I visited a contractor who fits pipework and seismic dampers in existing buildings and also hires out plant. Crews of six now carry these loads upstairs. He wants a low, battery-driven tracked stair carrier that one person steers while standing clear of it, and he would take 60 a year.

**Load:** 1,000 kg on the level, 408 kg on stairs of 32 degrees, 272 kg on 40 degrees. A typical load is a flanged pipe 2.1 m long on two layers of 110 mm square timbers, 1,100 mm long, held by 32 mm ratchet straps. Load bed no higher than 360 mm. He also wants a rear restraint point good for 7,500 N.

**Route:** Risers reach 200 mm and storeys 3.5 m; it may rest on landings. Doors are 900 mm clear and the site hoist is 1.9 m deep. The hoist and floors allow 450 kg for the empty machine. Door stops 25 mm high must pass under it. It should turn on the spot, also fully loaded, and leave no marks on finished floors.

**Duty:** At least 12 m/min on the level, and 1.5 h of unloaded level running per charge. His workshop services 24 V equipment and drives of 1,120 W total continuous output, so keep to those. Charging is from the mains, often in closed rooms, so battery ventilation must meet EN 62485. Sites are dusty and sometimes wet.

**Safety:** It must hold itself on a stair when power fails, and the crew must be able to move it off the stair with the load still on. He wants an emergency stop on the machine and one in the operator's hand.

**Cost:** 9,000 euros at our factory door. We are a steel fabrication shop. There is no money for moulds or casting patterns, and two fitters build each machine.

The designer's answer:

**Staying on the stair**

I start with tipping, because it sets the length. A 200 mm riser on 32 degrees puts the step noses 200 / sin 32° = 377 mm apart. The pipe on its two timber layers has its centre about 600 mm above the floor. If the machine's own centre is at 170 mm, 408 kg of load brings the common centre to about 386 mm, which leans 386 × tan 32° = 241 mm downhill.

A compact machine 1.3 m long has about 1,014 mm of flat track. Its lowest nose can be only 507 − 377 = 130 mm below the middle, so it tips. I choose 55 belt pitches of 63.5 mm round twelve-pitch wheels, which gives 1,365 mm between axles. The lowest nose is then at least 305 mm below the middle. On 40 degrees with 272 kg the figures are 288 mm of lean against 371. The load's centre may lie about 125 mm downhill of the middle on the 32 degree stair, and no more. That is the tipping point itself, so a notch in each side of the deck marks the middle between the axles: on stairs the load's centre must lie there or uphill of it, which keeps the 125 mm in hand.

**Two drives in a narrow hull**

Batteries above the tracks would add their 208 mm to a track 286 mm high and miss the 360 mm bed. Batteries, motors and electrics therefore go between the tracks. The hull is 268 mm wide inside. Two batteries side by side need 338 mm, so they stand one behind the other.

Motors in line with the sprockets also lose: each is 250 mm long, and two do not fit across 268. I lay them lengthwise, side by side, 256 mm over both, and turn the corner in the reducer. A bevel-planetary unit would waste less power, but the cost aim decides for a bought 100:1 worm reducer.

At the 450 kg limit, 408 kg on 32 degrees needs 858 × 9.81 × (sin 32° + 0.2 cos 32°) = 5.9 kN, if the whole weight slides on guide strips at friction 0.2. With a pitch radius of 121.3 mm and 5 % belt loss, that is 376 N m at each sprocket. The 40 degree case needs 360.

Each 560 W motor gives 3 N m at 30 A. At 68 A and 66 % efficiency the sprocket gets about 450 N m, the reducer's peak. A worm is much worse at rest. I assume 28.5 %, so a fixed 68 A limit would give only 196 N m and the machine would not start on a stair. The drives therefore allow 140 A for 0.5 s at rest, which gives 404 N m, and reduce it as speed rises.

Climbing exceeds the continuous 200 N m, and a drive stops after 60 s above 30 A. A 3.5 m storey is 6.6 m of slope, or 30 s at full speed.

For holding, gravity asks up to 276 N m per sprocket, on 40 degrees, which is at most 2.8 N m at the motor. A spring-applied brake of 8 N m sits on each motor's tail. Each worm ends in a 13 mm hexagon behind the bolted nose plate, where a ratchet winds a dead machine along against its brake.

The reducer rides on the drive shaft and leans through a rubber bush on a rod across the hull, so weld distortion does not load it. The 35 mm shaft is 42CrMo4 and runs in a self-aligning flange bearing on each side of the sprocket. At peak it sees 450 N m / 8,418 mm³ = 53 MPa in torsion and, from belt pull and torque arm together, about 50 MPa in bending, before the keyways.

**Belt, teeth and rollers**

With no money for a mould, the belt is bought: 200 mm wide, non-marking, steel-corded, with steel drive clips. Its cords lie 7 mm from the inner face, so wheels of 114.3 mm radius carry them on the 121.3 mm pitch circle. Clips and tooth gaps then keep the same pitch. The C45 sprocket is laser-cut and hardened; aluminium wheels on both sides carry the bands.

Strips alone would be a cheaper support. On the level with 1,000 kg, though, they would take 1,450 × 9.81 × 0.2 × 0.1213 / 2 = 173 N m per side, nearly the whole continuous torque. Rollers alone would let step noses push the belt up between them. I use both: six steel rollers a side for the level, and polyethylene strips for stairs with 6 mm to wear below their screws. The middle rollers hang 4 mm lower than the end ones, which eases turning.

If one roller takes a side's full weight, 7.1 kN, its axle sees 3.56 kN × 62.5 mm / 785 mm³ = 283 MPa, and twice that in a jolt. C45 would yield, so the axles are 42CrMo4.

The idler slides 30 mm in and 25 mm out on two M12 rods, whose nuts are turned from behind with nothing removed. At the drive's peak the belt pulls 450 / 0.1213 = 3.7 kN in both runs at the idler, and with its pretension each rod takes about 4.3 kN.

**A hull from flat plate**

At 60 a year, welded laser-cut plate suits this shop. Both hull walls are one 6 mm S355 cutting, and so are both beam plates. Box-section outriggers pass through the track loops and carry the beams. Bars are sawn and drilled; shafts, hubs and rollers are turned. The roller axle blocks are reamed after welding.

The deck is 6 mm aluminium. It weighs about 17 kg where steel would weigh 49, and hood and rear fascias fold from the same sheet. With 1,000 kg on one timber between the hull walls it sees about 100 MPa.

The tail bar takes the rear restraint. At 20 mm thick and with free ends it would see 7,500 × 268 / 4 / 2,000 mm³ = 251 MPa, above S235's yield, and would depend on its end welds. It is therefore 25 mm thick: 251 × (20 / 25)² = 161 MPa with free ends.

**Wiring, building and servicing**

Two 12 V, 85 Ah batteries feed two drives through a 150 A fuse, isolator and contactor. Cables cross the bulkheads in grommets and never enter a track loop. The machine's stop button and the radio's stop each have one contact in each of the stop circuit's two channels. Slots in the walls give the battery bay 18 cm² low and 18 cm² high.

The hull and beams are welded and coated first. Fans and drive units go in from above, then the torque rod, shafts and sprockets. Rollers and idlers enter from the sides. The beams are bolted on, located by the roller axles, and the tracks go over slack idlers. Electrics, panels and deck follow. The rear panel draws out on service loops, so the main fuse can be reached under a loaded deck.

**Against the hand-over note**

- **Payload on stairs:** 376 and 360 N m needed, 404 at rest and 450 moving. Moving, met on paper. Starting isn't shown: the 7 % margin depends on the worm's assumed efficiency and must be tested on a stair; under 26.5 % at rest, the drives need a higher peak current.
- **1,000 kg on the level:** met at rest on paper, with 100 MPa in the deck against a yield of about 190, and 283 in a roller axle against 750. A jolt that doubles both is too much for the deck, which must be stiffened between the hull walls before release.
- **Turning on the spot, fully loaded:** estimated at 430 N m on dry concrete. That is 4 % inside the moving peak but above the 404 at rest, so it is missed there, since a reversing track passes through standstill. In proportion, about 900 kg can still be turned. The middle rollers must be larger in diameter, as their axle blocks already stand on the angles and cannot drop; how much larger has to be tried, and the machine will rock more.
- **Risers and tipping:** tipping met with a centred load; own centre of gravity to be tested. The first 200 mm riser ends 57 mm above the wheel axis, so mounting it depends on the tread's grip and must be tested. By moments about the rear wheels, with the weight midway, that takes friction of about 0.8 on floor and riser alike, too much for dust or wet. There the first riser is missed until a loose ramp comes with the machine; its size has to be worked out.
- **Storey of 3.5 m:** 30 s against 60; to be tested hot.
- **Speed:** 17.6 rpm × 0.762 m = 13.4 m/min against 12, met.
- **Running time:** 1.5 h at some 25 A uses 38 of 85 Ah, met on that estimate. At full motor rating expect about 0.7 h.
- **24 V and 1,120 W:** two 24 V motors of 560 W, met.
- **Doors:** 762 mm over the rub rails, 774 over the anchor straps, against 900, met for the machine. Missed with the typical load if its upper timbers lie crosswise, as they are 1,100 mm long. Those must be sawn to 770 mm on site, and are drawn so; whether his crews may do that must be asked, and is still open.
- **Hoist:** 1,676 mm with the tensioners fully out, against 1,900, met for the empty machine. A 2.1 m pipe cannot lie on it in the hoist. How it is to go up there is a question to the buyer, not answered yet.
- **Mass:** 397 kg specified against 450, met; to be confirmed by weighing.
- **Bed:** 319 mm against 360, met; two lashing eyes rise to 364 behind the timbers. The flat deck takes the 1,100 mm timbers, with three strap anchors a side.
- **Door stops:** 28 mm under the sprocket guards, the lowest points beside the tracks, met by 3 mm with new treads; tread wear uses this up. The guards' lowest 10 mm are therefore a glued rubber lip that gives way, which leaves 13 mm for wear. The belly has 57.
- **Rear restraint:** 7,500 N, met on paper with nothing in hand: it is exactly the anchor strap's rating.
- **Floor marks:** non-marking belt, to be tested on the customer's floors.
- **Power failure and both stops:** provided; holding and winding under load to be tested.
- **Ventilation:** 18 cm² against 11.4, met for the hull. A closed room must itself change 11.4 / 28 = 0.41 m³ of air an hour; the buyer has yet to confirm that for his charging places.
- **Remote steering and mains charging:** bought radio and built-in 16 A charger, met.
- **Dust and wet:** sealed bearings, but the hull is only drained and vented; to be tested. The bare relay board needs a coating first.
- **Cost:** not costed, so 9,000 euros isn't shown; worm reducers and flat-cut plate serve it. Bought parts and the two fitters' hours must be priced before release.

Two tight spots remain. The worm's hexagon comes within an estimated 0.7 mm of the nose plate when the drive swings in reverse. That swing must be worked out from the bush's stiffness, or the hexagon shortened. The tension nuts are set to 2.5 N m; above about 13 the beam plate may yield at its slot. A spanner easily exceeds that, so the plate needs a doubler there.

The model below does not have the larger middle rollers, the deck's stiffening, the doublers at the beam slots or the loose ramp yet. These hold up its release, as do the open points above.

design.py (build123d, millimetres) builds the pieces and their assembly, and ends with product, the parts list, where each made piece names the folder of its shop programs. Its other words: bodies: what moves as one, the first standing still; joins: how the copies of a body hold; joints: a tree, each at 0 in the pose drawn; stops: copies that meet at the end of a range; couples: gears, screws, belts and cables; rolls: how it runs on the floor; cables: drawn only; order: each copy with the way it comes from, and how far; show: about six seconds of the product at work; along: threaded on before the wire is fixed; carries: the load of its use; yearly: how many are made in a year; spec: the ratings, loads, sizes and flows of such a product; drives: what moves each axis; tools: tool points with their payload. Part 1 of 4:

FILE: design.py
"""Twin-track stair carrier, 24 V, with a pipe load lashed on timbers.

It carries 1,000 kg on the level, 408 kg on stairs of 32 degrees and 272 kg on 40 degrees.
x runs across the machine (its left is +x), y along it with the driven nose at -y, z up.
"""
import math

from build123d import *


SIDES = (1, -1)  # left, right

# Track: steel-corded rubber with a cross rod at each pitch and a central row of drive windows
PITCH, LINKS, TEETH = 63.5, 55, 12
PITCH_R = round(TEETH * PITCH / (2 * math.pi), 1)  # the sprocket's pitch circle
WHEELBASE = (LINKS - TEETH) * PITCH / 2
TRACK_X, TRACK_W = 245, 200
BELT_T = 14  # cords, rods and drive clips lie in its middle, where the pitch is measured
WHEEL_R = PITCH_R - BELT_T / 2  # side wheels and idlers carry the cords on the pitch circle
WINDOW_W = 22
CLIP_W, CLIP_L, CLIP_R, CLIP_PROUD = 28, 28, 6, 2  # a steel clip round each rod ends the windows and takes the sprocket's teeth
WEAR_W, WEAR_L = 30, 30  # steel wear clips on the inside, under both guide strips
GUIDE_X, GUIDE_W, GUIDE_H = 18, 12, 12  # two rows of inner guide lugs
AXLE_Z = 143  # the track's radius over its tread bars
DRIVE_Y, IDLER_Y = -WHEELBASE / 2, WHEELBASE / 2

# Worm reducer 100:1, which rides on the drive shaft and leans on a torque arm
REDUCER_X, REDUCER_W, REDUCER_R, REDUCER_BORE_L = 68, 96, 70, 124
REDUCER_FLANGE, WORM_RISE, RATIO = 125, 75, 100
REDUCER_SET_X, REDUCER_SET_L = 56, 8  # M6 set screw in the hollow output
WORM_NOSE, WIND_FLATS, WIND_L = 62, 13, 11  # without power, a ratchet on this hexagon winds the track against its brake
SPIGOT_D, SPIGOT_H, ARM_PCD, ARM_BOLTS, ARM_TAP = 95, 3, 115, 6, 18
ARM_L, ARM_T, ARM_RING_D, ARM_FALL = 200, 5, 136, 12.5
ARM_EYE_D, BUSH_D, BUSH_L, BUSH_BORE, TORQUE_ROD_D = 44, 36, 30, 15.5, 16
TORQUE_ROD_AT = (DRIVE_Y + ARM_L * math.cos(math.radians(ARM_FALL)), AXLE_Z - ARM_L * math.sin(math.radians(ARM_FALL)))

# Motor with an IEC 80 B14 face (FT100): four M6 in the motor, bolted from the reducer's side
FACE_D, FACE_T, FACE_PILOT, FACE_PILOT_H, FACE_PCD, FACE_TAP = 120, 10, 80, 3, 100, 14
MOTOR_D, MOTOR_L, MOTOR_SHAFT, MOTOR_SHAFT_L, MOTOR_KEY = 120, 250, 19, 40, 6
MOTOR_Y, MOTOR_Z = DRIVE_Y + REDUCER_FLANGE, AXLE_Z + WORM_RISE
MOTOR_BOX_Z, MOTOR_BOX_END = 69, 230  # terminal box, from the motor's axis and face
BRAKE_Y = MOTOR_Y + MOTOR_L

# Deck, and the hood that falls between the tracks
DECK_TOP, DECK_T, DECK_W, DECK_FRONT, DECK_REAR = 319, 6, 690, -695, 772
DECK_Z = DECK_TOP - DECK_T
HOOD_Y, HOOD_ANGLE, HOOD_R, HOOD_L, HOOD_SLIT = -610, 20, 10, 162, 6
DECK_SCREWS_Y = [-570 + 312 * k for k in range(5)]
FASCIA_Y, FASCIA_LOW = DECK_REAR - DECK_T - HOOD_R, 289  # the rear edge folds down over each track, 25 clear of the tread
EDGE_SCREW_X = 328
ACCESSORY_Y = (-400, 520)  # M12 fixings
EYE_Y = 705  # lashing eyes, screwed through the deck into the side panels

# Hull weldment
CLEARANCE, PLATE, HULL_X = 57, 6, 140
BAY_X, FLOOR_Z = HULL_X - PLATE, CLEARANCE + PLATE
NOSE_T, NOSE_TOP, NOSE_Y, TAIL_Y = 8, 254, DRIVE_Y - 75, 722
NOSE_BOLTS = [(s * x, z) for s in SIDES for x in (25, 111) for z in (83, 218)]
NOSE_FRAME_T, NOSE_WINDOW, WIND_HOLE = 10, (248, 76), 28  # behind the bolted nose plate
CHEEK_Y, CHEEK_R = 780, 20  # the walls run on past the rear panel and guard its controls from the tracks and from steps
BULKHEAD_T, BULKHEADS_Y = 5, (-215, 430)
GROMMET_X, GROMMET_Z, GROMMET_FACE = 108, (105, 286), 44  # spot-faced to the grommet's 2 mm
GUARD_R, GUARD_L = 115, 85  # hull wall and beam close both sides of the sprocket
GUARD_LOW, LIP_T, LIP_TOP = 38, 5, 55  # the steel ends here and a rubber lip goes on, which gives way to door stops when the treads are worn
VENT_L, VENT_W, VENT_PITCH = 60, 8, 14
BATTERY_VENTS_Z = (104, 286)  # 18 cm2 in and out, where EN 62485 asks for 11.4
MOTOR_VENTS = [(-560, 190 + VENT_PITCH * k) for k in range(5)]  # the fans' air leaves beside the reducers
FAN_AT, FAN_W, FAN_BORE, FAN_HOLES = (-375, 131), 80, 76, 71.5  # its lower screws lie either side of an axle block
FAN_T = 15  # slim, so that the motor clears it as it swings on the torque arm's bush
BAR_W, BAR_H, BAR_FROM, BAR_TO = 25, 15, -600, 750  # deck bars
BAR_X = HULL_X + BAR_W / 2
PAD_W, PAD_T, SHAFT_HOLE = 130, 12, 50  # bearing pads
OUTRIGGERS_Y, OUTRIGGER_Z = (-480, *BULKHEADS_Y), 165
BOX_W, BOX_H, BOX_WALL, BOX_R, CAP_T, CAP_BOLTS = 50, 100, 6, 12, 12, 56
DRAIN_D, DRAIN_X, DRAINS_Y = 10, 116, (-732, -400, -232, 108, 413, 640, 708)  # at the ends of the bays, beside trays and plate

# Track beam, bolted to the outriggers
BEAM_X = 2 * TRACK_X - HULL_X
BEAM_LOW, BEAM_TOP, BEAM_FROM, BEAM_TO = 42, 220, -760, 753
BEAM_WINDOWS = [(-435, -260), (-170, 60), (95, 385)]
SKID_T, SKID_H, SKID_FROM, SKID_TO = 10, 50, -625, 700
SKID_X = BEAM_X + PLATE
SKID_TAP_Z = 62  # side panels and anchor straps are bolted to the skid bar
ANGLE_LEG, ANGLE_T, ANGLE_FROM, ANGLE_TO = 40, 6, -600, 630  # its top edge passes under the torque rod's bolt

# Rollers and guide strips
ROLLER_D, ROLLER_L, WAIST_D, WAIST_L, ROLLER_BORE = 76, 104, 44, 54, 30
ROLLER_Z = AXLE_Z - WHEEL_R + ROLLER_D / 2
ANGLE_Z = ROLLER_Z - 23  # underside of the angles that hold the rollers and the lower strips
# The rollers hang on a curve, so that the middle two bear most of the load and the tracks skid easily in a turn.
ROLLER_DROPS = (0, 2, 4, 4, 2, 0)  # drawn pressed into the rubber, as under the full load
ROLLERS_Y = [-515, *[-380 + 215 * k for k in range(5)]]
ROLLER_SPAN, ROLLER_AXLE_L = 64, 209  # between the bearings, and over all
AXLE_PLAY, AXLE_HOLE, AXLE_LEAD_IN, END_TAP = 0.08, 20.25, 22.5, 20  # the beam's end of an axle is drawn up by an M10 bolt
BLOCK_BAR, BLOCK_L, BLOCK_LOW = 35, 40, 13  # its other end lies in a reamed block on the hull
LOCK_AT, LOCK_L, LOCK_FLAT, LOCK_FLAT_W = 24, 12, 8.5, 14  # where an M8 set screw on a flat keeps it from turning
STRIP_W, STRIP_H, STRIP_OUT, STRIP_RAMP = 30, 12, 25, 45  # lower strips: on stairs the track's wear clips slide on them
STRIP_SCREWS_Y = [-575 + 378 * k for k in range(4)]
STRIP_WEAR, STRIP_SINK_D = 6, 17  # the countersunk heads lie so deep, in a counterbore
SLIDER_W, SLIDER_H, SLIDER_FROM, SLIDER_TO = 20, 40, -535, 525  # upper strip
STRIP_SEAT, STRIP_CBORE, WASHER_T = 4, 14, 1.6  # upper strip and rub rail: plastic left under a washer, and the counterbore

# Ball bearings: bore, outside, width, inner ring's rim; DIN 472 groove: diameter and width
B6204 = dict(bore=20, od=47, w=14, rim=28.6, groove=49.5, slot=1.85)
B6205 = dict(bore=25, od=52, w=15, rim=33.6, groove=55, slot=2.15)
SEAT_K5, SEAT_N7 = 0.01, 0.02  # interference on the axle and in the turning hub; the bearings have C3 clearance

# Sprocket, hub and shaft
DISC_T, TOOTH_FLANK, TOOTH_PLAY, TOOTH_ROUND = 15, 20, 1, 4
TOOTH_R = WHEEL_R + BELT_T  # the teeth end flush with the belt
HUB_D, HUB_FLANGE_D, PILOT_PLAY = 64, 124, 0.4
SPACER_T = 20  # hub flange and spacer leave this room for the guide lugs; a side wheel beyond each carries the corded band
WHEELS_OUT, WHEEL_WASHER_T = 1.5 * DISC_T + SPACER_T, 2
HUB_FROM, HUB_TO = -47, 59  # 1.6 free at each end, to line it up with the idler
SET_SCREW_AT, SET_SCREW_L = 50, 10  # M8, on the key
HUB_PCD, HUB_BOLTS, LIGHT_PCD, LIGHT_D, LIGHT_HOLES = 94, 6, 153, 45, 6
SHAFT_D, SHAFT_PLAY, SHAFT_TO = 35, 0.02, 348
SHAFT_FROM = REDUCER_X - REDUCER_BORE_L / 2  # flush with the hollow output, whose set screw bears on the full diameter
KEY_W, KEY_H, KEY_L, KEY_DEEP, KEY_HUB = 10, 8, 80, 5, 3.3  # DIN 6885 A
KEYS_X = (REDUCER_X, TRACK_X + 18)

# Idler, drawn aft by an M12 rod at each end of its axle
IDLER_HUB_D, IDLER_GAP, IDLER_SPAN, IDLER_BORE, IDLER_BOLTS = 118, 56, 40, 36, 3
IDLER_AXLE_L, IDLER_FLATS, IDLER_SHOULDERS, SLOT_PLAY = 272, 20, 206, 0.8  # its shoulders stand 2 clear of hull wall and beam
TENSION = (-30, 25)  # in to fit the track, out to take up 1.4 % of its length
ROD_X, ROD_L, ROD_AHEAD = 125, 135, 12
LUG_Y, LUG_T, LUG_H, LUG_L = TAIL_Y + PLATE, 25, 40, 25  # lug on the beam, and tail bar across the hull
NUT_Y = LUG_Y + LUG_T
POCKET_L, POCKET_H, POCKET_T = 92, 40, 30  # shuts the hull's slot off from the electrical bay
GROOVE_L, GROOVE_H, GROOVE_DEEP = 86, 21, 27

# Side panels and rub rails
PANEL_X, PANEL_T, PANEL_R, PANEL_FLANGE = SKID_X + SKID_T, 5, 8, 60
PANEL_FRONT, PANEL_REAR, PANEL_LOW = -690, 755, 42
PANEL_NOSE_Y, PANEL_NOSE_R = -668, 110
RELIEF_Y, RELIEF_Z = 442, 87
NOTCH_Y, NOTCH_H = 637, 52  # open notch at the idler axle
SIGHT_Y, SIGHT_Z, SIGHT_L, SIGHT_W = 290, 162, 95, 22
MESH_AT, MESH_D, MESH_HOLE, MESH_PITCH = (-345, 170), 120, 8, 13  # round air intake in the left panel
PANEL_BOLTS = [(-596, SKID_TAP_Z), (588, SKID_TAP_Z), (670, 73)]
RAIL_X, RAIL_T, RAIL_H, RAIL_Z, RAIL_FROM, RAIL_TO = PANEL_X + PANEL_T, 10, 40, 270, -570, 780
RAIL_SCREWS = [(-485 + 295 * k, 283) for k in range(5)]

# Lashing points
ANCHORS = [(-238, 0), (200, 42), (400, 0)]  # y of the bolt, and how far the strap leans aft
ANCHOR_L, ANCHOR_W, ANCHOR_PAD, ANCHOR_OUT = 110, 38, 8, 16
RING_WIRE, RING_W, RING_H, RING_R = 6, 68, 62, 8
LASH_Z, LASH_T = 151, 3
LASH_BOLTS = [(x, z) for x in (-27, 27) for z in (-33, 33)]

# Batteries, BCI group 27
BATTERY_L, BATTERY_W, BATTERY_H, BATTERIES_Y = 306, 169, 208, (-52, 267)
POST_X, POST_Y, POST_R = 55, 115, 9
TRAY_T, TRAY_R, TRAY_H, TRAY_PLAY, TRAY_CORNER = 2, 2, 25, 4, 6
FOAM_L, FOAM_H, FOAM_T = 40, 16, 6  # squeezed by a third, it takes up the battery's tolerance and lets it be lifted out
HANDLE_Y, HANDLE_L, HANDLE_W, HANDLE_H, HANDLE_T = 70, 104, 20, 32, 5
TRAY_W, TRAY_L = (size + 2 * (TRAY_PLAY + TRAY_T) for size in (BATTERY_W, BATTERY_L))
BATTERY_Z = FLOOR_Z + TRAY_T
CLAMP_L, CLAMP_W, TIE_X, TIE_L = 222, 40, 99, 235

# Rear bay and rear panel
REAR_T, REAR_Z, REAR_SIZE, REAR_WINDOW = 5, 241, (265, 138), (232, 110)  # the hull is drained and vented, not sealed
REAR_Y = TAIL_Y + PLATE + REAR_T
REAR_SCREWS = [(s * 124, REAR_Z + z) for s in SIDES for z in (-59, 0, 59)]
SEAL_T, SEAL_GAP = 3, 2  # foam between rear frame and deck
PENDANT_AT, STOP_AT, GAUGE_AT, RESET_AT, KEY_AT = [(x, 273) for x in (-102, -62, 0, 56, 98)]
INLET_AT, AERIAL_AT, EARTH_AT, CONTROL_FUSE_AT, ISOLATOR_AT = [(x, 215) for x in (-88, -42, 0, 42, 88)]
HULL_EARTH_AT, CONTROL_FUSE_DEEP = (-68, 285), 45
REMOTE_SIZE, REMOTE_Z, MAGNET_D, MAGNET_T = (150, 52, 28), 91, 32, 7  # stowed under the tail bar
KEY_SWITCH_DEEP, SOCKET_D, SOCKET_DEEP, SOCKET_NUT_T = 45, 16, 15, 3
CONTROL_HOLE, CONTROL_NOTCH = 22.3, (3.2, 12.95)  # IEC 60947-5-1
TRAY_PLATE_W, TRAY_PLATE_FROM, TRAY_PLATE_TO = 244, 438, 719
TONGUE_W, TONGUE_FROM = 202, 615  # the plate narrows to pass the axle pockets and leave the drains open
TRAY_PLATE_SCREWS = [(x, y) for x in (-110, 110) for y in (470, 603)]
GEAR_Z = FLOOR_Z + PLATE
DRIVE_SIZE, DRIVES_AT, DRIVE_FEET = (91, 156, 43), [(48, 520), (-48, 520)], [(-35, -70), (35, 70)]
DRIVE_STUDS_X, DRIVE_STUD_Y, DRIVE_PLUG_X, DRIVE_PLUG_Y = (-33, -11, 11, 33), 45, 10, 5
FUSE_SIZE, FUSE_AT, FUSE_FEET = (36, 110, 28), (82, 661), [(0, -47), (0, 47)]
CONTACTOR_SIZE, CONTACTOR_AT, CONTACTOR_FEET = (50, 92, 62), (37, 660), [(0, -38), (0, 38)]
RECEIVER_SIZE, RECEIVER_AT, RECEIVER_FEET = (130, 38, 28), (15, 286), [(-57, 0), (57, 0)]  # on the bulkhead, over the charger
CHARGER_SIZE, CHARGER_Z, CHARGER_FEET = (230, 130, 55), 195, [(x, y) for x in (-107, 107) for y in (-45, 45)]
FOOT_T, STUD_H = 5, 8
BOARD_SIZE, BOARD_AT, BOARD_T, STANDOFF_H = (108, 116), (-45, 659), 1.6, 40
BOARD_HOLES = [(x, y) for x in (-49, 0, 49) for y in (-53, 53)]
PLUG_H, PLUG_ROW, PLUG_PITCH = 12, 41, 3.81
PLUGS = {**{name: (x, -PLUG_ROW) for name, x in (("stop", -42), ("radio", -19.5), ("charger", -1), ("gauge", 10), ("reset", 23), ("key", 36), ("supply", 47))},
         **{name: (x, PLUG_ROW) for name, x in (("right motor", -38), ("right drive", -17), ("left drive", -2), ("left motor", 19), ("contactor", 42))}}

# Cargo
TIMBER, TIMBER_L, CROSS_L = 110, 1100, 770  # the crosswise ones are sawn off to pass doors
BEARERS = [(-250, 80), (50, 60), (210, 90)]
CROSS_Y = (-412, 436)
PIPE_D, PIPE_FROM, PIPE_TO = 116, -585, 840
PIPE_Z = DECK_TOP + 2 * TIMBER + PIPE_D / 2
CLEVIS_L, CLEVIS_STEPS = 155, [(270, 80), (190, 110)]
STRAP_W, STRAP_T, LOOP_R, LOOP_TURN = 32, 2, 7.5, 70
COIL_D, COIL_X = 110, -235  # a lashing's bundled tail
STRAPS_Y = [(-208, -120, -50), (345, 358, 358), (485, 590, 885)]  # at the rail, at the bearers, over the load

# Fasteners by thread: pitch, tap drill, clearance hole
THREAD = {3: (0.5, 2.5, 3.4), 5: (0.8, 4.2, 5.5), 6: (1, 5, 6.6), 8: (1.25, 6.8, 9), 10: (1.5, 8.5, 11), 12: (1.75, 10.2, 13.5)}
HEXAGON = {6: (10, 4, 5.2), 8: (13, 5.3, 6.8), 10: (16, 6.4, 8.4), 12: (18, 7.5, 10.8)}  # across flats, head, nut
FLANGED = {6: (10, 6.6, 14.2, 1.1), 10: (15, 9.2, 22.3, 1.5)}  # DIN 6921: across flats, head, flange, its edge
NYLON_COLLAR = {6: 1.8, 10: 3, 12: 3.6}
CSK = 2.24  # ISO 10642 head, in diameters
CLINCH = {6: (8.7, 0.9, 11, 4), 10: (14, 3, 17.4, 7.5)}  # clinch nuts: hole, shank, body, its height
KNURL_H, KNURL_RIBS = 0.3, 24

# Flange bearing unit UCF207
UCF_A = 117  # side of the flange
UCF_W = 90  # hub diameter at the flange
UCF_E = 92  # bolt spacing
UCF_HOLE = 14  # bolt hole
UCF_G = 16  # flange thickness
UCF_HUB = 34  # height of the housing
UCF_I = 19  # height of the bearing's middle
UCF_BORE = 35  # shaft diameter
UCF_SEAT = 72  # ball seat of the insert
UCF_B = 42.9  # inner ring's length
UCF_SHORT = 17.5  # inner ring from the middle to its short end
UCF_BO = 20  # insert's outer ring width
UCF_RIM = 46.1  # inner ring's outside
UCF_GRUB = 8  # two grub screws, 120 degrees apart
UCF_END = 7  # grub screws from the long end

# Spring-applied brake, 8 N m
SPRING_BRAKE_OD = 103  # coil body's diameter
SPRING_BRAKE_L = 42.8  # length from the mounting face
SPRING_BRAKE_PCD = 90  # circle of the three mounting screws
SPRING_BRAKE_HOLE = 5.3  # hole for a mounting screw
SPRING_BRAKE_SLEEVE = 9  # diameter of the spacer sleeves round the screws
SPRING_BRAKE_FLANGE = 0  # thickness of the steel flange on z = 0; 0 if the disc rubs on the machine's own face
SPRING_BRAKE_DISC = 7  # friction disc's thickness
SPRING_BRAKE_PLATE = 6  # armature plate's thickness
SPRING_BRAKE_GAP = 0.2  # air gap when braked
SPRING_BRAKE_BORE = 14  # hub's bore, H7
SPRING_BRAKE_KEY = 5  # keyway's width
SPRING_BRAKE_KH = 2.3  # keyway's depth in the hub
SPRING_BRAKE_HUB = 30  # hub's outer diameter
SPRING_BRAKE_HL = 20  # hub's length
SPRING_BRAKE_WIRE = 1.6  # lead's outer diameter

# Emergency stop button
EMERGENCY_STOP_D = 22  # threaded body in the hole
EMERGENCY_STOP_COLLAR = 29.5  # collar diameter
EMERGENCY_STOP_COLLAR_H = 11  # collar height
EMERGENCY_STOP_HEAD = 40  # mushroom head diameter
EMERGENCY_STOP_HEAD_H = 19  # head height
EMERGENCY_STOP_RISE = 39  # head's top above the panel, without a key
EMERGENCY_STOP_TRAVEL = 5  # travel to the latch
EMERGENCY_STOP_KEY_D = 0  # lock barrel in the head, 0 for twist release
EMERGENCY_STOP_PANEL = 2  # panel thickness that it is drawn for
EMERGENCY_STOP_MAX_PANEL = 5  # thickest panel
EMERGENCY_STOP_NUT = 29  # fixing ring diameter
EMERGENCY_STOP_NUT_H = 6  # fixing ring height
EMERGENCY_STOP_DEEP = 47  # depth behind the panel's front, without solder tabs
EMERGENCY_STOP_BLOCK_W = 10  # width of one contact block
EMERGENCY_STOP_BLOCK_L = 38  # length of the contact blocks
EMERGENCY_STOP_BLOCKS = 2  # contact blocks side by side
EMERGENCY_STOP_SCREW = 5.5  # head of a terminal screw, turned from behind (0: solder tabs)
EMERGENCY_STOP_TERM_W = 0  # solder tab's width (0: screw terminals)
EMERGENCY_STOP_TERM_T = 0  # solder tab's thickness
EMERGENCY_STOP_TERM_L = 0  # solder tab's length

# Reset button
PUSH_BUTTON_BEZEL = 29.5  # bezel diameter
PUSH_BUTTON_BEZEL_H = 11  # bezel height
PUSH_BUTTON_THREAD = 22  # barrel thread, major diameter
PUSH_BUTTON_BUTTON = 22.5  # button diameter
PUSH_BUTTON_RAISE = 0  # button's top above the bezel
PUSH_BUTTON_TRAVEL = 4  # button travel
PUSH_BUTTON_PANEL = 2  # panel thickness for which the nut is drawn
PUSH_BUTTON_BLOCKS = [-10, 10]  # x of each contact block's middle
PUSH_BUTTON_BLOCK_L = 40  # contact block length, along y
PUSH_BUTTON_DEPTH = 52  # depth behind the panel's front

# Mains inlet, IEC 60320 C14
IEC_INLET_W = 50  # overall width
IEC_INLET_H = 36  # overall height
IEC_INLET_CORE = 31  # width of the flange without its screw lugs
IEC_INLET_T = 3  # flange thickness
IEC_INLET_CUT_W = 27.5  # cut-out width
IEC_INLET_CUT_H = 32  # cut-out height
IEC_INLET_CUT_R = 2  # largest corner radius of the cut-out
IEC_INLET_SCREWS = [-20, 20]  # screws from the middle, along x; none if it snaps in
IEC_INLET_SCREW = 3.4  # screw hole, countersunk for M3
IEC_INLET_CLIPS = []  # sides with a snap, -1 and 1; none if it is screwed
IEC_INLET_PANEL = 5  # panel thickness (snap-in: exact, screwed: the most)
IEC_INLET_INLET_Y = 5  # middle of the inlet above the middle of the cut-out
IEC_INLET_MOUTH = [(-12.3, -8.3), (12.3, -8.3), (12.3, 3.3), (7.3, 8.3), (-7.3, 8.3), (-12.3, 3.3)]
IEC_INLET_FUSE_Y = [-10.2]  # middle of the fuse drawer; none without a fuse
IEC_INLET_BEHIND = 24  # depth of the body behind the panel's outside
IEC_INLET_TAB = 6.3  # tab width, 0.8 thick
IEC_INLET_TAB_L = 8  # tab length

# Grommet
RUBBER_GROMMET_HOLE = 35  # hole in the panel
RUBBER_GROMMET_T = 2  # panel thickness
RUBBER_GROMMET_BORE = 28  # bore, for the cable
RUBBER_GROMMET_OD = 42  # flange diameter
RUBBER_GROMMET_F = 2.2  # flange thickness, each side
RUBBER_GROMMET_H = 6.4  # height over all
RUBBER_GROMMET_SKIN = 0  # skin that closes the bore at the outer face, 0 if open

# Roller circlip, DIN 472
ROLLER_CLIP_T = 1.75  # ring thickness
ROLLER_CLIP_LUG = 6.4  # height of the lugs, across the ring
ROLLER_CLIP_B = 4.4  # ring's width opposite the gap
ROLLER_CLIP_HOLE = 2.5  # plier holes
ROLLER_CLIP_GROOVE = 49.5  # groove diameter
ROLLER_CLIP_GAP = 7.3  # gap between the lugs, fitted

# Idler circlip, DIN 472
IDLER_CLIP_T = 2  # ring thickness
IDLER_CLIP_LUG = 6.7  # height of the lugs, across the ring
IDLER_CLIP_B = 4.7  # ring's width opposite the gap
IDLER_CLIP_HOLE = 2.5  # plier holes
IDLER_CLIP_GROOVE = 55  # groove diameter
IDLER_CLIP_GAP = 7.6  # gap between the lugs, fitted

# Eye bolt, DIN 580
EYE_BOLT_D = 10  # thread, major diameter
EYE_BOLT_PITCH = 1.5  # thread pitch
EYE_BOLT_L = 17  # thread length below the collar
EYE_BOLT_COLLAR = 25  # collar diameter
EYE_BOLT_E = 8  # collar height
EYE_BOLT_OUTER = 45  # ring, outer diameter
EYE_BOLT_INNER = 25  # ring, inner diameter
EYE_BOLT_H = 45  # from the seat to the ring's top


UP = (Align.CENTER, Align.CENTER, Align.MIN)
DOWN = (Align.CENTER, Align.CENTER, Align.MAX)


def clear(d):
    """Radius of the clearance hole for a screw."""
    return THREAD[d][2] / 2


def circle_of(pcd, count, start=0):
    turns = [math.radians(start + 360 * k / count) for k in range(count)]
    return [(pcd / 2 * math.cos(a), pcd / 2 * math.sin(a)) for a in turns]


def both_ways(half):
    """A turned outline (radius, z), completed by its mirror image below z = 0."""
    return half + [(r, -z) for r, z in reversed(half)]


def facing(way, x, y, z):
    """A place whose z points the level way given, and whose y points up."""
    return Plane((x, y, z), x_dir=(-way[1], way[0], 0), z_dir=(*way, 0)).location


def outward(side, x, y, z):
    return facing((side, 0), side * x, y, z)


def inward(side, x, y, z):
    return facing((-side, 0), side * x, y, z)


def aft(x, y, z):
    return facing((0, 1), x, y, z)


def fore(x, y, z):
    return facing((0, -1), x, y, z)


def upright(side, x, thickness):
    """The place of a plate drawn in (y, z) whose inner face lies x from the middle."""
    return facing((1, 0), x if side > 0 else -x - thickness, 0, 0)


def on_rear(at, out=0):
    return aft(at[0], REAR_Y + out, at[1])


def under(x, y, z):
    return Location((x, y, z), (180, 0, 0))


BEARING_BOLTS = [(DRIVE_Y + y, AXLE_Z + z) for y in (-UCF_E / 2, UCF_E / 2) for z in (-UCF_E / 2, UCF_E / 2)]
FAN_SCREWS = [(u * FAN_HOLES / 2, v * FAN_HOLES / 2) for u in SIDES for v in SIDES]
BEAM_BOLTS = [(y, OUTRIGGER_Z + z) for y in OUTRIGGERS_Y for z in (-CAP_BOLTS / 2, CAP_BOLTS / 2)]
ROLLER_HOLES = [(y, ROLLER_Z - drop) for y, drop in zip(ROLLERS_Y, ROLLER_DROPS)]
SKID_TAPS = PANEL_BOLTS + [(y, SKID_TAP_Z) for y, _ in ANCHORS]
LASH_TAPS = [(x, LASH_Z + z) for x, z in LASH_BOLTS]
CHARGER_TAPS = [(x, CHARGER_Z + z) for x, z in CHARGER_FEET]
RECEIVER_TAPS = [(RECEIVER_AT[0] + x, RECEIVER_AT[1] + z) for x, z in RECEIVER_FEET]
INLET_TAPS = [(INLET_AT[0] + x, INLET_AT[1]) for x in IEC_INLET_SCREWS]
GROMMETS = [(s * GROMMET_X, z) for s in SIDES for z in GROMMET_Z]
TIE_RODS = [(s * TIE_X, y) for y in BATTERIES_Y for s in SIDES]
DECK_SCREWS = [(s * x, y) for s in SIDES for x in (BAR_X, EDGE_SCREW_X) for y in DECK_SCREWS_Y]
BOARD_TAPS = [(BOARD_AT[0] + x, BOARD_AT[1] + y) for x, y in BOARD_HOLES]
GEAR_FEET = [*[(at, DRIVE_FEET) for at in DRIVES_AT], (FUSE_AT, FUSE_FEET), (CONTACTOR_AT, CONTACTOR_FEET)]
GEAR_TAPS = [(at[0] + x, at[1] + y) for at, feet in GEAR_FEET for x, y in feet]
OUTRIGGER_L = BEAM_X - HULL_X - CAP_T
GUARD_AT = (DRIVE_Y + GUARD_L / 2, AXLE_Z)
FLANGE_HOLES = [(y, CLINCH[6][0]) for y in DECK_SCREWS_Y] + [(EYE_Y, CLINCH[10][0])]
SLOT_AT, SLOT_L = (IDLER_Y + sum(TENSION) / 2, AXLE_Z), TENSION[1] - TENSION[0] + B6205["bore"] - AXLE_PLAY


# Hull weldment


def make_hull_wall():
    nose_top = DECK_Z - (HOOD_Y - NOSE_Y) * math.tan(math.radians(HOOD_ANGLE))
    with BuildPart() as wall:
        with BuildSketch() as outline:
            Polygon((NOSE_Y, CLEARANCE), (CHEEK_Y, CLEARANCE), (CHEEK_Y, DECK_Z), (HOOD_Y, DECK_Z), (NOSE_Y, nose_top), align=None)
            fillet(outline.vertices().group_by(Axis.X)[-1], CHEEK_R)
            with Locations(GUARD_AT):
                SlotCenterToCenter(GUARD_L, 2 * GUARD_R)
            with Locations((GUARD_AT[0], GUARD_LOW)):
                Rectangle(GUARD_L + 2 * GUARD_R, GUARD_R, align=(Align.CENTER, Align.MAX), mode=Mode.SUBTRACT)
            with Locations(*MOTOR_VENTS, *[(y, z) for y in BATTERIES_Y for z in BATTERY_VENTS_Z]):
                SlotOverall(VENT_L, VENT_W, mode=Mode.SUBTRACT)
            with Locations(FAN_AT):
                for k in range(-2, 3):
                    with Locations((0, k * VENT_PITCH)):
                        SlotOverall(round(math.sqrt(FAN_BORE ** 2 - (2 * k * VENT_PITCH) ** 2)), VENT_W, mode=Mode.SUBTRACT)
                with Locations(*FAN_SCREWS):
                    Circle(clear(5), mode=Mode.SUBTRACT)
            with Locations(TORQUE_ROD_AT):
                Circle((TORQUE_ROD_D + PILOT_PLAY) / 2, mode=Mode.SUBTRACT)
            with Locations((DRIVE_Y, AXLE_Z)):
                Circle(SHAFT_HOLE / 2, mode=Mode.SUBTRACT)
            with Locations(*BEARING_BOLTS):
                Circle(clear(12), mode=Mode.SUBTRACT)
            with Locations(SLOT_AT):
                RectangleRounded(SLOT_L, IDLER_FLATS + SLOT_PLAY, 3, mode=Mode.SUBTRACT)
        extrude(amount=PLATE)
    return wall.part


def make_belly_plate():
    with BuildPart() as belly:
        with BuildSketch():
            with Locations((0, (NOSE_Y + TAIL_Y) / 2)):
                Rectangle(2 * BAY_X, TAIL_Y - NOSE_Y)
            with Locations(*[(s * DRAIN_X, y) for s in SIDES for y in DRAINS_Y]):
                Circle(DRAIN_D / 2, mode=Mode.SUBTRACT)
        extrude(amount=PLATE)
        with Locations(*TIE_RODS, *TRAY_PLATE_SCREWS):
            Hole(6 / 2)  # M6
    return belly.part


def make_nose_frame():
    with BuildPart() as frame:
        with BuildSketch():
            with Locations((0, (FLOOR_Z + NOSE_TOP) / 2)):
                RectangleRounded(2 * BAY_X, NOSE_TOP - FLOOR_Z, 6)
            with Locations((0, AXLE_Z)):
                RectangleRounded(*NOSE_WINDOW, 5, mode=Mode.SUBTRACT)
            with Locations(*[(s * REDUCER_X, MOTOR_Z) for s in SIDES]):
                Circle(WIND_HOLE / 2, mode=Mode.SUBTRACT)
        extrude(amount=NOSE_FRAME_T)
        with Locations(*NOSE_BOLTS):
            Hole(10 / 2)  # M10
    return frame.part


def make_nose_plate():
    with BuildPart() as nose:
        with BuildSketch():
            with Locations((0, (CLEARANCE + NOSE_TOP) / 2)):
                RectangleRounded(2 * BAY_X - 3, NOSE_TOP - CLEARANCE, 3)
            with Locations(*NOSE_BOLTS):
                Circle(clear(10), mode=Mode.SUBTRACT)
        extrude(amount=NOSE_T)
        with Locations(*LASH_TAPS):
            Hole(6 / 2)  # M6
    return nose.part


def make_bulkhead():
    top = DECK_Z - 1
    with BuildPart() as bulkhead:
        with BuildSketch() as outline:
            with Locations((0, (FLOOR_Z + top) / 2)):
                Rectangle(2 * BAY_X, top - FLOOR_Z)
            chamfer(outline.vertices().group_by(Axis.Y)[0], 10)  # clears the belly's welds, and drains
            with Locations(*GROMMETS):
                Circle(RUBBER_GROMMET_HOLE / 2, mode=Mode.SUBTRACT)
        extrude(amount=BULKHEAD_T)
        with Locations(*CHARGER_TAPS, *RECEIVER_TAPS):
            Hole(5 / 2)  # M5
        with Locations(HULL_EARTH_AT):
            Hole(6 / 2)  # M6
        with Locations(*[(x, z, RUBBER_GROMMET_T) for x, z in GROMMETS]):
            Cylinder(GROMMET_FACE / 2, BULKHEAD_T, align=UP, mode=Mode.SUBTRACT)
    return bulkhead.part


def make_rear_frame():
    top = DECK_Z - SEAL_GAP
    with BuildPart() as frame:
        with BuildSketch():
            with Locations((0, (CLEARANCE + top) / 2)):
                Rectangle(2 * BAY_X, top - CLEARANCE)
            with Locations((0, REAR_Z)):
                RectangleRounded(*REAR_WINDOW, 8, mode=Mode.SUBTRACT)
            with Locations(*[(s * (TRACK_X - ROD_X), AXLE_Z) for s in SIDES]):
                Circle(clear(12), mode=Mode.SUBTRACT)
        extrude(amount=PLATE)
        with Locations(*REAR_SCREWS):
            Hole(6 / 2)  # M6
    return frame.part


def make_tail_bar():
    """Takes the pull of the inner tension rods and of the rear anchor into both hull walls."""
    with BuildPart() as bar:
        Box(2 * BAY_X, LUG_H, LUG_T, align=UP)
        with GridLocations(2 * (TRACK_X - ROD_X), 0, 2, 1):
            Hole(clear(12))
        Hole(10 / 2)  # M10
    return bar.part


def make_axle_pocket():
    """Its groove is open toward the hull wall, on top, and toward the rear frame, at x = 0."""
    with BuildPart() as pocket:
        Box(POCKET_L, POCKET_H, POCKET_T, align=(Align.MIN, Align.CENTER, Align.MAX))
        with BuildSketch():
            SlotOverall(2 * GROOVE_L, GROOVE_H)
        extrude(amount=-GROOVE_DEEP, mode=Mode.SUBTRACT)
    return pocket.part


def make_axle_block():
    """The roller's axle runs along z."""
    with BuildPart() as block:
        with Locations((0, BLOCK_BAR / 2 - BLOCK_LOW)):
            Box(BLOCK_L, BLOCK_BAR, BLOCK_BAR, align=UP)
        with Locations((0, 0, BLOCK_BAR)):
            CounterSinkHole(B6204["bore"] / 2, AXLE_LEAD_IN / 2, counter_sink_angle=90)
        with Locations(Location((0, BLOCK_BAR - BLOCK_LOW, LOCK_AT), (-90, 0, 0))):
            Cylinder(8 / 2, BLOCK_BAR - BLOCK_LOW, align=DOWN, mode=Mode.SUBTRACT)  # M8
    return block.part


def make_bearing_pad():
    with BuildPart() as pad:
        with BuildSketch():
            RectangleRounded(PAD_W, PAD_W - 12, 12)
            Circle(SHAFT_HOLE / 2, mode=Mode.SUBTRACT)
        extrude(amount=PAD_T)
        with GridLocations(UCF_E, UCF_E, 2, 2):
            Hole(12 / 2)  # M12, for a UCF207 unit
    return pad.part


def make_deck_bar():
    with BuildPart() as bar:
        with Locations((0, (BAR_FROM + BAR_TO) / 2, 0)):
            Box(BAR_W, BAR_TO - BAR_FROM, BAR_H, align=DOWN)
        with Locations(*[(0, y) for y in DECK_SCREWS_Y]):
            Hole(6 / 2)  # M6
        with Locations(*[(0, y) for y in ACCESSORY_Y]):
            Hole(12 / 2)  # M12
    return bar.part


def make_outrigger():
    with BuildPart() as tube:
        with BuildSketch():
            RectangleRounded(BOX_W, BOX_H, BOX_R)
            RectangleRounded(BOX_W - 2 * BOX_WALL, BOX_H - 2 * BOX_WALL, BOX_R - BOX_WALL, mode=Mode.SUBTRACT)
        extrude(amount=OUTRIGGER_L)
        with Locations(Location((0, BOX_H / 2, TRACK_X - HULL_X), (-90, 0, 0))):
            Hole(6 / 2, 2 * BOX_WALL)  # M6 for the upper strip; it vents the tube while it is welded
    return tube.part


def make_outrigger_cap():
    with BuildPart() as cap:
        with BuildSketch():
            RectangleRounded(BOX_W + 10, BOX_H + 10, BOX_R)
        extrude(amount=CAP_T)
        with GridLocations(0, CAP_BOLTS, 1, 2):
            Hole(12 / 2)  # M12
    return cap.part


def roller_angle(hand):
    """Its upright leg holds the roller axles; its level leg, toward hand * x, holds a guide strip."""
    length, middle = ANGLE_TO - ANGLE_FROM, (ANGLE_FROM + ANGLE_TO) / 2
    with BuildPart() as angle:
        with Locations((hand * ANGLE_LEG / 2, middle, 0)):
            Box(ANGLE_LEG, length, ANGLE_T, align=UP)
        with Locations((hand * ANGLE_T / 2, middle, 0)):
            Box(ANGLE_T, length, ANGLE_LEG, align=UP)
        with Locations(*[outward(hand, ANGLE_T, y, z - ANGLE_Z) for y, z in ROLLER_HOLES]):
            CounterSinkHole(AXLE_HOLE / 2, AXLE_LEAD_IN / 2, counter_sink_angle=90)
        with Locations(*[(hand * STRIP_OUT, y) for y in STRIP_SCREWS_Y]):
            Hole(6 / 2)  # M6
    return angle.part


def make_left_roller_angle():
    return roller_angle(1)


def make_right_roller_angle():
    return roller_angle(-1)


def channel(width, height, thickness, radius):
    """The section of a bent U that stands on y = 0."""
    with BuildSketch() as section:
        with Locations((0, height)):
            RectangleRounded(width, 2 * height, radius + thickness)
            RectangleRounded(width - 2 * thickness, 2 * (height - thickness), radius, mode=Mode.SUBTRACT)
        Rectangle(width, height, align=(Align.CENTER, Align.MIN), mode=Mode.INTERSECT)
    return section.sketch


def make_battery_tray():
    with BuildPart() as tray:
        extrude(Plane.XZ * channel(TRAY_W, TRAY_H, TRAY_T, TRAY_R), amount=TRAY_L / 2 - TRAY_CORNER, both=True)
        extrude(Plane.YZ * channel(TRAY_L, TRAY_H, TRAY_T, TRAY_R), amount=TRAY_W / 2 - TRAY_CORNER, both=True)
    return tray.part


# Track beam and guide strips


def make_beam_plate():
    with BuildPart() as plate:
        with BuildSketch():
            with Locations(((BEAM_FROM + BEAM_TO) / 2, (BEAM_LOW + BEAM_TOP) / 2)):
                RectangleRounded(BEAM_TO - BEAM_FROM, BEAM_TOP - BEAM_LOW, 60)
            with Locations(GUARD_AT):
                SlotCenterToCenter(GUARD_L, 2 * GUARD_R)
            with Locations((GUARD_AT[0], GUARD_LOW)):
                Rectangle(GUARD_L + 2 * GUARD_R, GUARD_R, align=(Align.CENTER, Align.MAX), mode=Mode.SUBTRACT)
            for start, end in BEAM_WINDOWS:
                with Locations(((start + end) / 2, 152)):
                    RectangleRounded(end - start, 84, 8, mode=Mode.SUBTRACT)
            with Locations((DRIVE_Y, AXLE_Z)):
                Circle(SHAFT_HOLE / 2, mode=Mode.SUBTRACT)
            with Locations(SLOT_AT):
                RectangleRounded(SLOT_L, IDLER_FLATS + SLOT_PLAY, 3, mode=Mode.SUBTRACT)
            with Locations(*BEARING_BOLTS, *BEAM_BOLTS):
                Circle(clear(12), mode=Mode.SUBTRACT)
            with Locations(*ROLLER_HOLES, *SKID_TAPS):
                Circle(clear(10), mode=Mode.SUBTRACT)
        extrude(amount=PLATE)
    return plate.part


LUG_HOLE_X = TRACK_X + ROD_X - SKID_X


def make_tension_lug():
    """Its end at x = 0 is welded to the beam."""
    with BuildPart() as lug:
        Box(LUG_L, LUG_H, LUG_T, align=(Align.MIN, Align.CENTER, Align.MIN))
        with Locations((LUG_HOLE_X, 0)):
            Hole(clear(12))
    return lug.part


def make_skid_bar():
    with BuildPart() as bar:
        with Locations(((SKID_FROM + SKID_TO) / 2, BEAM_LOW + SKID_H / 2, 0)):
            Box(SKID_TO - SKID_FROM, SKID_H, SKID_T, align=UP)
        with Locations(*ROLLER_HOLES):
            Hole(clear(10))
        with Locations(*SKID_TAPS):
            Hole(10 / 2)  # M10
    return bar.part


def make_guard_lip():
    """Completes a sprocket guard, on the face away from the track; its rear end passes under the skid bar."""
    with BuildPart() as lip:
        with BuildSketch():
            with Locations(GUARD_AT):
                SlotCenterToCenter(GUARD_L, 2 * GUARD_R)
            Polygon((NOSE_Y, 0), (SKID_TO, 0), (SKID_TO, BEAM_LOW), (SKID_FROM, BEAM_LOW), (SKID_FROM, LIP_TOP), (NOSE_Y, LIP_TOP), align=None, mode=Mode.INTERSECT)
        extrude(amount=LIP_T)
    return lip.part


def guide_strip(width, height, start, end, screws, countersunk=False):
    """It lies on z = 0, with its running face up and a ramp at each end."""
    ramp = height * math.tan(math.radians(STRIP_RAMP))
    with BuildPart() as strip:
        with BuildSketch(Plane.YZ):
            Polygon((start, 0), (end, 0), (end - ramp, height), (start + ramp, height), align=None)
        extrude(amount=width / 2, both=True)
        with Locations(*[(0, y, height) for y in screws]):
            if countersunk:
                Hole(STRIP_SINK_D / 2, STRIP_WEAR)
                with Locations((0, 0, -STRIP_WEAR)):
                    CounterSinkHole(clear(6), CSK * 6 / 2, counter_sink_angle=90)
            else:
                CounterBoreHole(clear(6), STRIP_CBORE / 2, height - STRIP_SEAT)
    return strip.part


def make_lower_guide_strip():
    return guide_strip(STRIP_W, STRIP_H, ANGLE_FROM, ANGLE_TO, STRIP_SCREWS_Y, countersunk=True)


def make_upper_guide_strip():
    return guide_strip(SLIDER_W, SLIDER_H, SLIDER_FROM, SLIDER_TO, OUTRIGGERS_Y)


# Sprocket, idler and rollers


def tooth_gap():
    """The seat of one clip, on the x axis: a flat floor, the clip's own radius, and flanks that let it roll in and out."""
    floor, top = WHEEL_R - CLIP_PROUD, TOOTH_R + 1
    half = (CLIP_L + TOOTH_PLAY) / 2 - CLIP_R + CLIP_R * math.tan(math.radians(45 - TOOTH_FLANK / 2))
    mouth = half + (top - floor) * math.tan(math.radians(TOOTH_FLANK))
    with BuildSketch() as gap:
        Polygon((floor, -half), (top, -mouth), (top, mouth), (floor, half), align=None)
        fillet(gap.vertices().group_by(Axis.X)[0], CLIP_R)
    return gap.sketch


def plate_wheel(bolts, toothed=False):
    with BuildPart() as wheel:
        with BuildSketch() as outline:
            Circle(TOOTH_R if toothed else WHEEL_R)
            if toothed:
                gap = tooth_gap()
                with PolarLocations(0, TEETH, 180 / TEETH):
                    add(gap, mode=Mode.SUBTRACT)
                fillet(outline.vertices().filter_by(lambda v: math.hypot(v.X, v.Y) > TOOTH_R - 0.1 and abs(v.Y) > 1), TOOTH_ROUND)
            Circle((HUB_D + PILOT_PLAY) / 2, mode=Mode.SUBTRACT)
            with PolarLocations(LIGHT_PCD / 2, LIGHT_HOLES, 30):
                Circle(LIGHT_D / 2, mode=Mode.SUBTRACT)
        extrude(amount=DISC_T)
        with PolarLocations(HUB_PCD / 2, bolts):
            Hole(clear(10))
    return wheel.part


def make_sprocket():
    return plate_wheel(HUB_BOLTS, toothed=True)


def make_side_wheel():
    return plate_wheel(HUB_BOLTS)


def make_idler_wheel():
    return plate_wheel(IDLER_BOLTS)


def make_wheel_spacer():
    with BuildPart() as spacer:
        Cylinder(HUB_FLANGE_D / 2, SPACER_T, align=UP)
        Hole((HUB_D + PILOT_PLAY) / 2)
        with PolarLocations(HUB_PCD / 2, HUB_BOLTS):
            Hole(clear(10))
    return spacer.part


def turned(outline):
    """The half section of a turned piece, from its (radius, z) corners."""
    with BuildSketch(Plane.XZ) as section:
        Polygon(*outline, align=None)
    return section.sketch


def hub_outline():
    """Outside of the sprocket hub, from its outer end; z = 0 is the middle of the sprocket."""
    end, seat, back = HUB_TO, -DISC_T / 2, -DISC_T / 2 - SPACER_T
    body, flange = HUB_D / 2, HUB_FLANGE_D / 2
    return [(body - 1, end), (body, end - 1), (body, seat), (flange - 1, seat), (flange, seat - 1),
            (flange, back + 1), (flange - 1, back), (body, back), (body, HUB_FROM + 1), (body - 1, HUB_FROM)]


def hub_bore():
    return [(SHAFT_D / 2 + 1, HUB_TO), (SHAFT_D / 2, HUB_TO - 1), (SHAFT_D / 2, HUB_FROM + 1), (SHAFT_D / 2 + 1, HUB_FROM)]


def make_sprocket_hub():
    with BuildPart() as hub:
        revolve(turned(hub_outline() + hub_bore()[::-1]), Axis.Z)
        Box(SHAFT_D / 2 + KEY_HUB, KEY_W, 2 * HUB_TO, align=(Align.MIN, Align.CENTER, Align.CENTER), mode=Mode.SUBTRACT)
        with PolarLocations(HUB_PCD / 2, HUB_BOLTS, 30):
            Hole(clear(10))
        with Locations(Location((HUB_D / 2, 0, SET_SCREW_AT), (0, 90, 0))):
            Cylinder(8 / 2, HUB_D / 2, align=DOWN, mode=Mode.SUBTRACT)  # M8
    return hub.part


def make_drive_shaft():
    """z is the distance from the machine's middle."""
    with BuildPart() as shaft:
        with Locations((0, 0, SHAFT_FROM)):
            Cylinder((SHAFT_D - SHAFT_PLAY) / 2, SHAFT_TO - SHAFT_FROM, align=UP)
        chamfer(shaft.edges().filter_by(GeomType.CIRCLE), 1)
        with BuildSketch(Plane.ZX.offset(SHAFT_D / 2 - KEY_DEEP)):
            with Locations(*[(x, 0) for x in KEYS_X]):
                SlotOverall(KEY_L, KEY_W)
        extrude(amount=KEY_H, mode=Mode.SUBTRACT)
    return shaft.part


def seat_outline(bearing, span, end, bore):
    """One end of a hub's bore, from its mouth: lead-in, N7 seat, a shoulder for the outer ring, room for the seal."""
    seat, floor = (bearing["od"] - SEAT_N7) / 2, span / 2
    return [(seat + 0.5, end), (seat, end - 1), (seat, floor), (seat - 3, floor), (seat - 3, floor - 1), (bore / 2, floor - 1)]


def circlip_z(bearing, span):
    return span / 2 + bearing["w"]


def roller_outline():
    rim, end, waist = ROLLER_D / 2, ROLLER_L / 2, WAIST_L / 2
    return [(rim - 2, end), (rim, end - 2), (rim, waist), (WAIST_D / 2, waist)]


def idler_hub_outline():
    end, face = IDLER_GAP / 2 + DISC_T, IDLER_GAP / 2
    return [(HUB_D / 2 - 1, end), (HUB_D / 2, end - 1), (HUB_D / 2, face), (IDLER_HUB_D / 2 - 1, face), (IDLER_HUB_D / 2, face - 1)]


def bearing_hub(outline, bearing, span, bore, bolts=0):
    inside = seat_outline(bearing, span, outline[0][1], bore)
    with BuildPart() as hub:
        revolve(turned(both_ways(outline) + both_ways(inside)[::-1]), Axis.Z)
        with Locations(*[(0, 0, s * (circlip_z(bearing, span) + bearing["slot"] / 2)) for s in SIDES]):
            Cylinder(bearing["groove"] / 2, bearing["slot"], mode=Mode.SUBTRACT)
        if bolts:
            with PolarLocations(HUB_PCD / 2, bolts):
                Hole(clear(10))
    return hub.part


def make_roller():
    return bearing_hub(roller_outline(), B6204, ROLLER_SPAN, ROLLER_BORE)


def make_idler_hub():
    return bearing_hub(idler_hub_outline(), B6205, IDLER_SPAN, IDLER_BORE, IDLER_BOLTS)


def axle_outline(bearing, span, length):
    """One end of a fixed axle: a length that the bearing slips over, its k5 seat, the shoulder."""
    end, slip, seat = length / 2, (bearing["bore"] - AXLE_PLAY) / 2, (bearing["bore"] + SEAT_K5) / 2
    start = circlip_z(bearing, span)
    return [(slip - 1, end), (slip, end - 1), (slip, start + 1), (seat, start), (seat, span / 2), (bearing["bore"] / 2 + 2.5, span / 2)]


def round_bar(outline, tapped_ends=()):
    """Turned alike at both ends, with an M10 hole in those given."""
    (pitch, drill, _), end = THREAD[10], outline[0][1]
    with BuildPart() as bar:
        revolve(turned(both_ways([(0, end), *outline])), Axis.Z)
        for s in tapped_ends:
            with Locations((0, 0, s * end)):
                Cylinder(10 / 2, 2 * END_TAP, mode=Mode.SUBTRACT)
                Cylinder(drill / 2, 2 * (END_TAP + 3 * pitch), mode=Mode.SUBTRACT)
    return bar.part


BLOCK_X = HULL_X + ANGLE_T
LOCK_Z = BLOCK_X + LOCK_AT - (BEAM_X - ROLLER_AXLE_L / 2)

def make_roller_axle():
    with BuildPart() as axle:
        add(round_bar(axle_outline(B6204, ROLLER_SPAN, ROLLER_AXLE_L), tapped_ends=[1]))
        with Locations((0, LOCK_FLAT, LOCK_Z)):
            Box(B6204["bore"], LOCK_FLAT, LOCK_FLAT_W, align=(Align.CENTER, Align.MIN, Align.CENTER), mode=Mode.SUBTRACT)
    return axle.part


def make_idler_axle():
    """The flats at its ends slide in the slots of hull wall and beam."""
    flat_l = (IDLER_AXLE_L - IDLER_SHOULDERS) / 2
    with BuildPart() as axle:
        add(round_bar(axle_outline(B6205, IDLER_SPAN, IDLER_AXLE_L)))
        with Locations(*[(0, v * IDLER_FLATS, s * (IDLER_SHOULDERS + flat_l) / 2) for s in SIDES for v in SIDES]):
            Box(B6205["bore"], IDLER_FLATS, flat_l, mode=Mode.SUBTRACT)
        with Locations(*[Location((0, 0, s * ROD_X), (0, 90, 0)) for s in SIDES]):
            Hole(12 / 2)  # M12
    return axle.part


TORQUE_ROD_END = [(TORQUE_ROD_D / 2 - 1, HULL_X), (TORQUE_ROD_D / 2, HULL_X - 1)]


def make_torque_rod():
    """It spans the hull and passes through the bushes of both torque arms."""
    return round_bar(TORQUE_ROD_END, tapped_ends=SIDES)


# Covers


def mesh_holes():
    rows = range(-MESH_D // MESH_PITCH, MESH_D // MESH_PITCH + 1)
    grid = [(MESH_PITCH * (i + j / 2), MESH_PITCH * j * math.sin(math.radians(60))) for j in rows for i in rows]
    return [(MESH_AT[0] + y, MESH_AT[1] + z) for y, z in grid if math.hypot(y, z) < MESH_D / 2]


def panel_outline(top, hand):
    """The upright face of a side panel, in (y, z), up to the given height."""
    start = math.degrees(math.asin((PANEL_NOSE_Y - PANEL_FRONT) / PANEL_NOSE_R))
    with BuildSketch() as outline:
        with BuildLine():
            nose = CenterArc((PANEL_NOSE_Y, PANEL_LOW + PANEL_NOSE_R), PANEL_NOSE_R, 90 + start, 180 - start)
            Polyline(nose @ 1, (-RELIEF_Y, PANEL_LOW), (-RELIEF_Y, RELIEF_Z), (RELIEF_Y, RELIEF_Z), (RELIEF_Y, PANEL_LOW),
                     (PANEL_REAR, PANEL_LOW), (PANEL_REAR, top), (PANEL_FRONT, top), nose @ 0)
        make_face()
        fillet(outline.vertices().group_by(Axis.X)[-1].sort_by(Axis.Y)[0], 60)
        fillet(outline.vertices().filter_by(lambda v: abs(abs(v.X) - RELIEF_Y) < 0.1), 10)
        with Locations((PANEL_REAR, AXLE_Z)):
            SlotOverall(2 * (PANEL_REAR - NOTCH_Y), NOTCH_H, mode=Mode.SUBTRACT)
        fillet(outline.vertices().group_by(Axis.X)[-1].filter_by(lambda v: abs(v.Y - AXLE_Z) < NOTCH_H / 2 + 1), 8)
        with Locations((SIGHT_Y, SIGHT_Z)):
            RectangleRounded(SIGHT_W, SIGHT_L, 5, mode=Mode.SUBTRACT)
        if hand > 0:
            with Locations(*mesh_holes()):
                Circle(MESH_HOLE / 2, mode=Mode.SUBTRACT)
        with Locations(ROLLER_HOLES[0], ROLLER_HOLES[-1]):
            Circle(13, mode=Mode.SUBTRACT)  # passes the heads of the end rollers' bolts
        with Locations(*PANEL_BOLTS):
            Circle(clear(10), mode=Mode.SUBTRACT)
        with Locations(*RAIL_SCREWS):
            Circle(clear(6), mode=Mode.SUBTRACT)
    return outline.sketch


def side_panel(hand):
    """Its inner face lies on z = 0, its outside toward hand * z; the flange under the deck folds inward."""
    bend_z = DECK_Z - PANEL_T - PANEL_R
    with BuildPart() as panel:
        extrude(panel_outline(bend_z, hand), amount=PANEL_T, dir=(0, 0, 1))
        with BuildSketch(Plane.YZ.offset(PANEL_FRONT)):
            with Locations((bend_z, -PANEL_R)):
                Circle(PANEL_R + PANEL_T)
                Circle(PANEL_R, mode=Mode.SUBTRACT)
                Rectangle(PANEL_FLANGE, PANEL_FLANGE, align=Align.MIN, mode=Mode.INTERSECT)
            with Locations((DECK_Z, -PANEL_R)):
                Rectangle(PANEL_T, PANEL_FLANGE - PANEL_T - PANEL_R, align=Align.MAX)
        extrude(amount=PANEL_REAR - PANEL_FRONT)
        for y, d in FLANGE_HOLES:
            with Locations(Location((y, DECK_Z, EDGE_SCREW_X - PANEL_X), (-90, 0, 0))):
                Hole(d / 2, PANEL_T)
        if hand < 0:
            mirror(about=Plane.XY, mode=Mode.REPLACE)
    return panel.part


def make_left_side_panel():
    return side_panel(1)


def make_right_side_panel():
    return side_panel(-1)


def rail_outline():
    top = RAIL_Z + RAIL_H
    with BuildSketch() as outline:
        Polygon((RAIL_FROM + 50, RAIL_Z), (RAIL_TO - 50, RAIL_Z), (RAIL_TO, top - 16), (RAIL_TO, top), (RAIL_FROM, top), (RAIL_FROM, top - 16), align=None)
        fillet(outline.vertices(), 5)
    return outline.sketch


def make_rub_rail():
    with BuildPart() as rail:
        extrude(rail_outline(), amount=RAIL_T)
        with Locations(*[(y, z, RAIL_T) for y, z in RAIL_SCREWS]):
            CounterBoreHole(clear(6), STRIP_CBORE / 2, RAIL_T - STRIP_SEAT)
    return rail.part


FASCIA_W = DECK_W / 2 - HULL_X - HOOD_SLIT
FASCIAS_X, FASCIA_L = [s * (DECK_W - FASCIA_W) / 2 for s in SIDES], DECK_Z - HOOD_R - FASCIA_LOW


def deck_outline(hood=0, fascia=0):
    """The deck from above, with tongues of the given lengths for the hood and the two fascias."""
    with BuildSketch() as outline:
        with Locations((0, (DECK_FRONT + FASCIA_Y) / 2)):
            Rectangle(DECK_W, FASCIA_Y - DECK_FRONT)
        fillet(outline.vertices().group_by(Axis.Y)[0], 12)
        with Locations((0, FASCIA_Y)):
            Rectangle(2 * HULL_X, 2 * (DECK_REAR - FASCIA_Y))
        with Locations((0, HOOD_Y)):
            Rectangle(2 * HULL_X + HOOD_SLIT, HOOD_L, align=(Align.CENTER, Align.MAX), mode=Mode.SUBTRACT)
        for end, fold in ((DECK_FRONT, HOOD_Y), (DECK_REAR, FASCIA_Y)):
            with Locations(*[(s * (HULL_X + HOOD_SLIT / 2), end) for s in SIDES]):
                SlotOverall(2 * (abs(fold - end) + 10), HOOD_SLIT, rotation=90, mode=Mode.SUBTRACT)
        if hood:
            with Locations((0, HOOD_Y)):
                Rectangle(2 * HULL_X, hood, align=(Align.CENTER, Align.MAX))
            with Locations(*[(x, FASCIA_Y) for x in FASCIAS_X]):
                Rectangle(FASCIA_W, fascia, align=(Align.CENTER, Align.MIN))
        with Locations(*[(s * BAR_X, y) for s in SIDES for y in ACCESSORY_Y]):
            Circle(clear(12), mode=Mode.SUBTRACT)
        with Locations(*[(s * DECK_W / 2, 0) for s in SIDES]):
            Circle(8, mode=Mode.SUBTRACT)  # marks the middle between the axles, for the load's centre on stairs
        with Locations(*[(s * EDGE_SCREW_X, EYE_Y) for s in SIDES]):
            Circle(clear(10), mode=Mode.SUBTRACT)
    return outline.sketch


def make_deck():
    folds = [(HOOD_Y, 1, HOOD_ANGLE, HOOD_L, 2 * HULL_X, [0]), (FASCIA_Y, -1, 90, FASCIA_L, FASCIA_W, FASCIAS_X)]
    with BuildPart() as deck:
        extrude(deck_outline(), amount=DECK_T)
        for y, way, angle, length, width, middles in folds:
            bend = Axis((0, y, -HOOD_R), (way, 0, 0))
            with BuildSketch(Plane.XZ.offset(-y)) as root:
                with Locations(*[(x, 0) for x in middles]):
                    Rectangle(width, DECK_T, align=(Align.CENTER, Align.MIN))
            revolve(axis=bend, revolution_arc=angle)
            extrude(root.sketch.rotate(bend, angle), amount=way * length)
        with Locations(*[(x, y, DECK_T) for x, y in DECK_SCREWS]):
            CounterSinkHole(clear(6), CSK * 6 / 2, counter_sink_angle=90)
    return deck.part


def make_deck_seal():
    with BuildPart() as seal:
        Box(2 * BAY_X, PLATE, SEAL_T, align=UP)
    return seal.part


def make_rear_panel():
    with BuildPart() as panel:
        with BuildSketch():
            with Locations((0, REAR_Z)):
                RectangleRounded(*REAR_SIZE, 3)
            with Locations(*REAR_SCREWS):
                Circle(clear(6), mode=Mode.SUBTRACT)
            with Locations(STOP_AT, KEY_AT, RESET_AT, GAUGE_AT, ISOLATOR_AT):
                Circle(CONTROL_HOLE / 2, mode=Mode.SUBTRACT)
            with Locations(KEY_AT, RESET_AT, ISOLATOR_AT):
                Rectangle(*CONTROL_NOTCH, align=(Align.CENTER, Align.MIN), mode=Mode.SUBTRACT)
            with Locations(PENDANT_AT, AERIAL_AT, CONTROL_FUSE_AT):
                Circle((SOCKET_D + 0.3) / 2, mode=Mode.SUBTRACT)
            with Locations(INLET_AT):
                RectangleRounded(IEC_INLET_CUT_W, IEC_INLET_CUT_H, IEC_INLET_CUT_R, mode=Mode.SUBTRACT)  # IEC 60320 C14
        extrude(amount=REAR_T)
        with Locations(EARTH_AT):
            Hole(6 / 2)  # M6
        with Locations(*INLET_TAPS):
            Hole(3 / 2)  # M3
    return panel.part
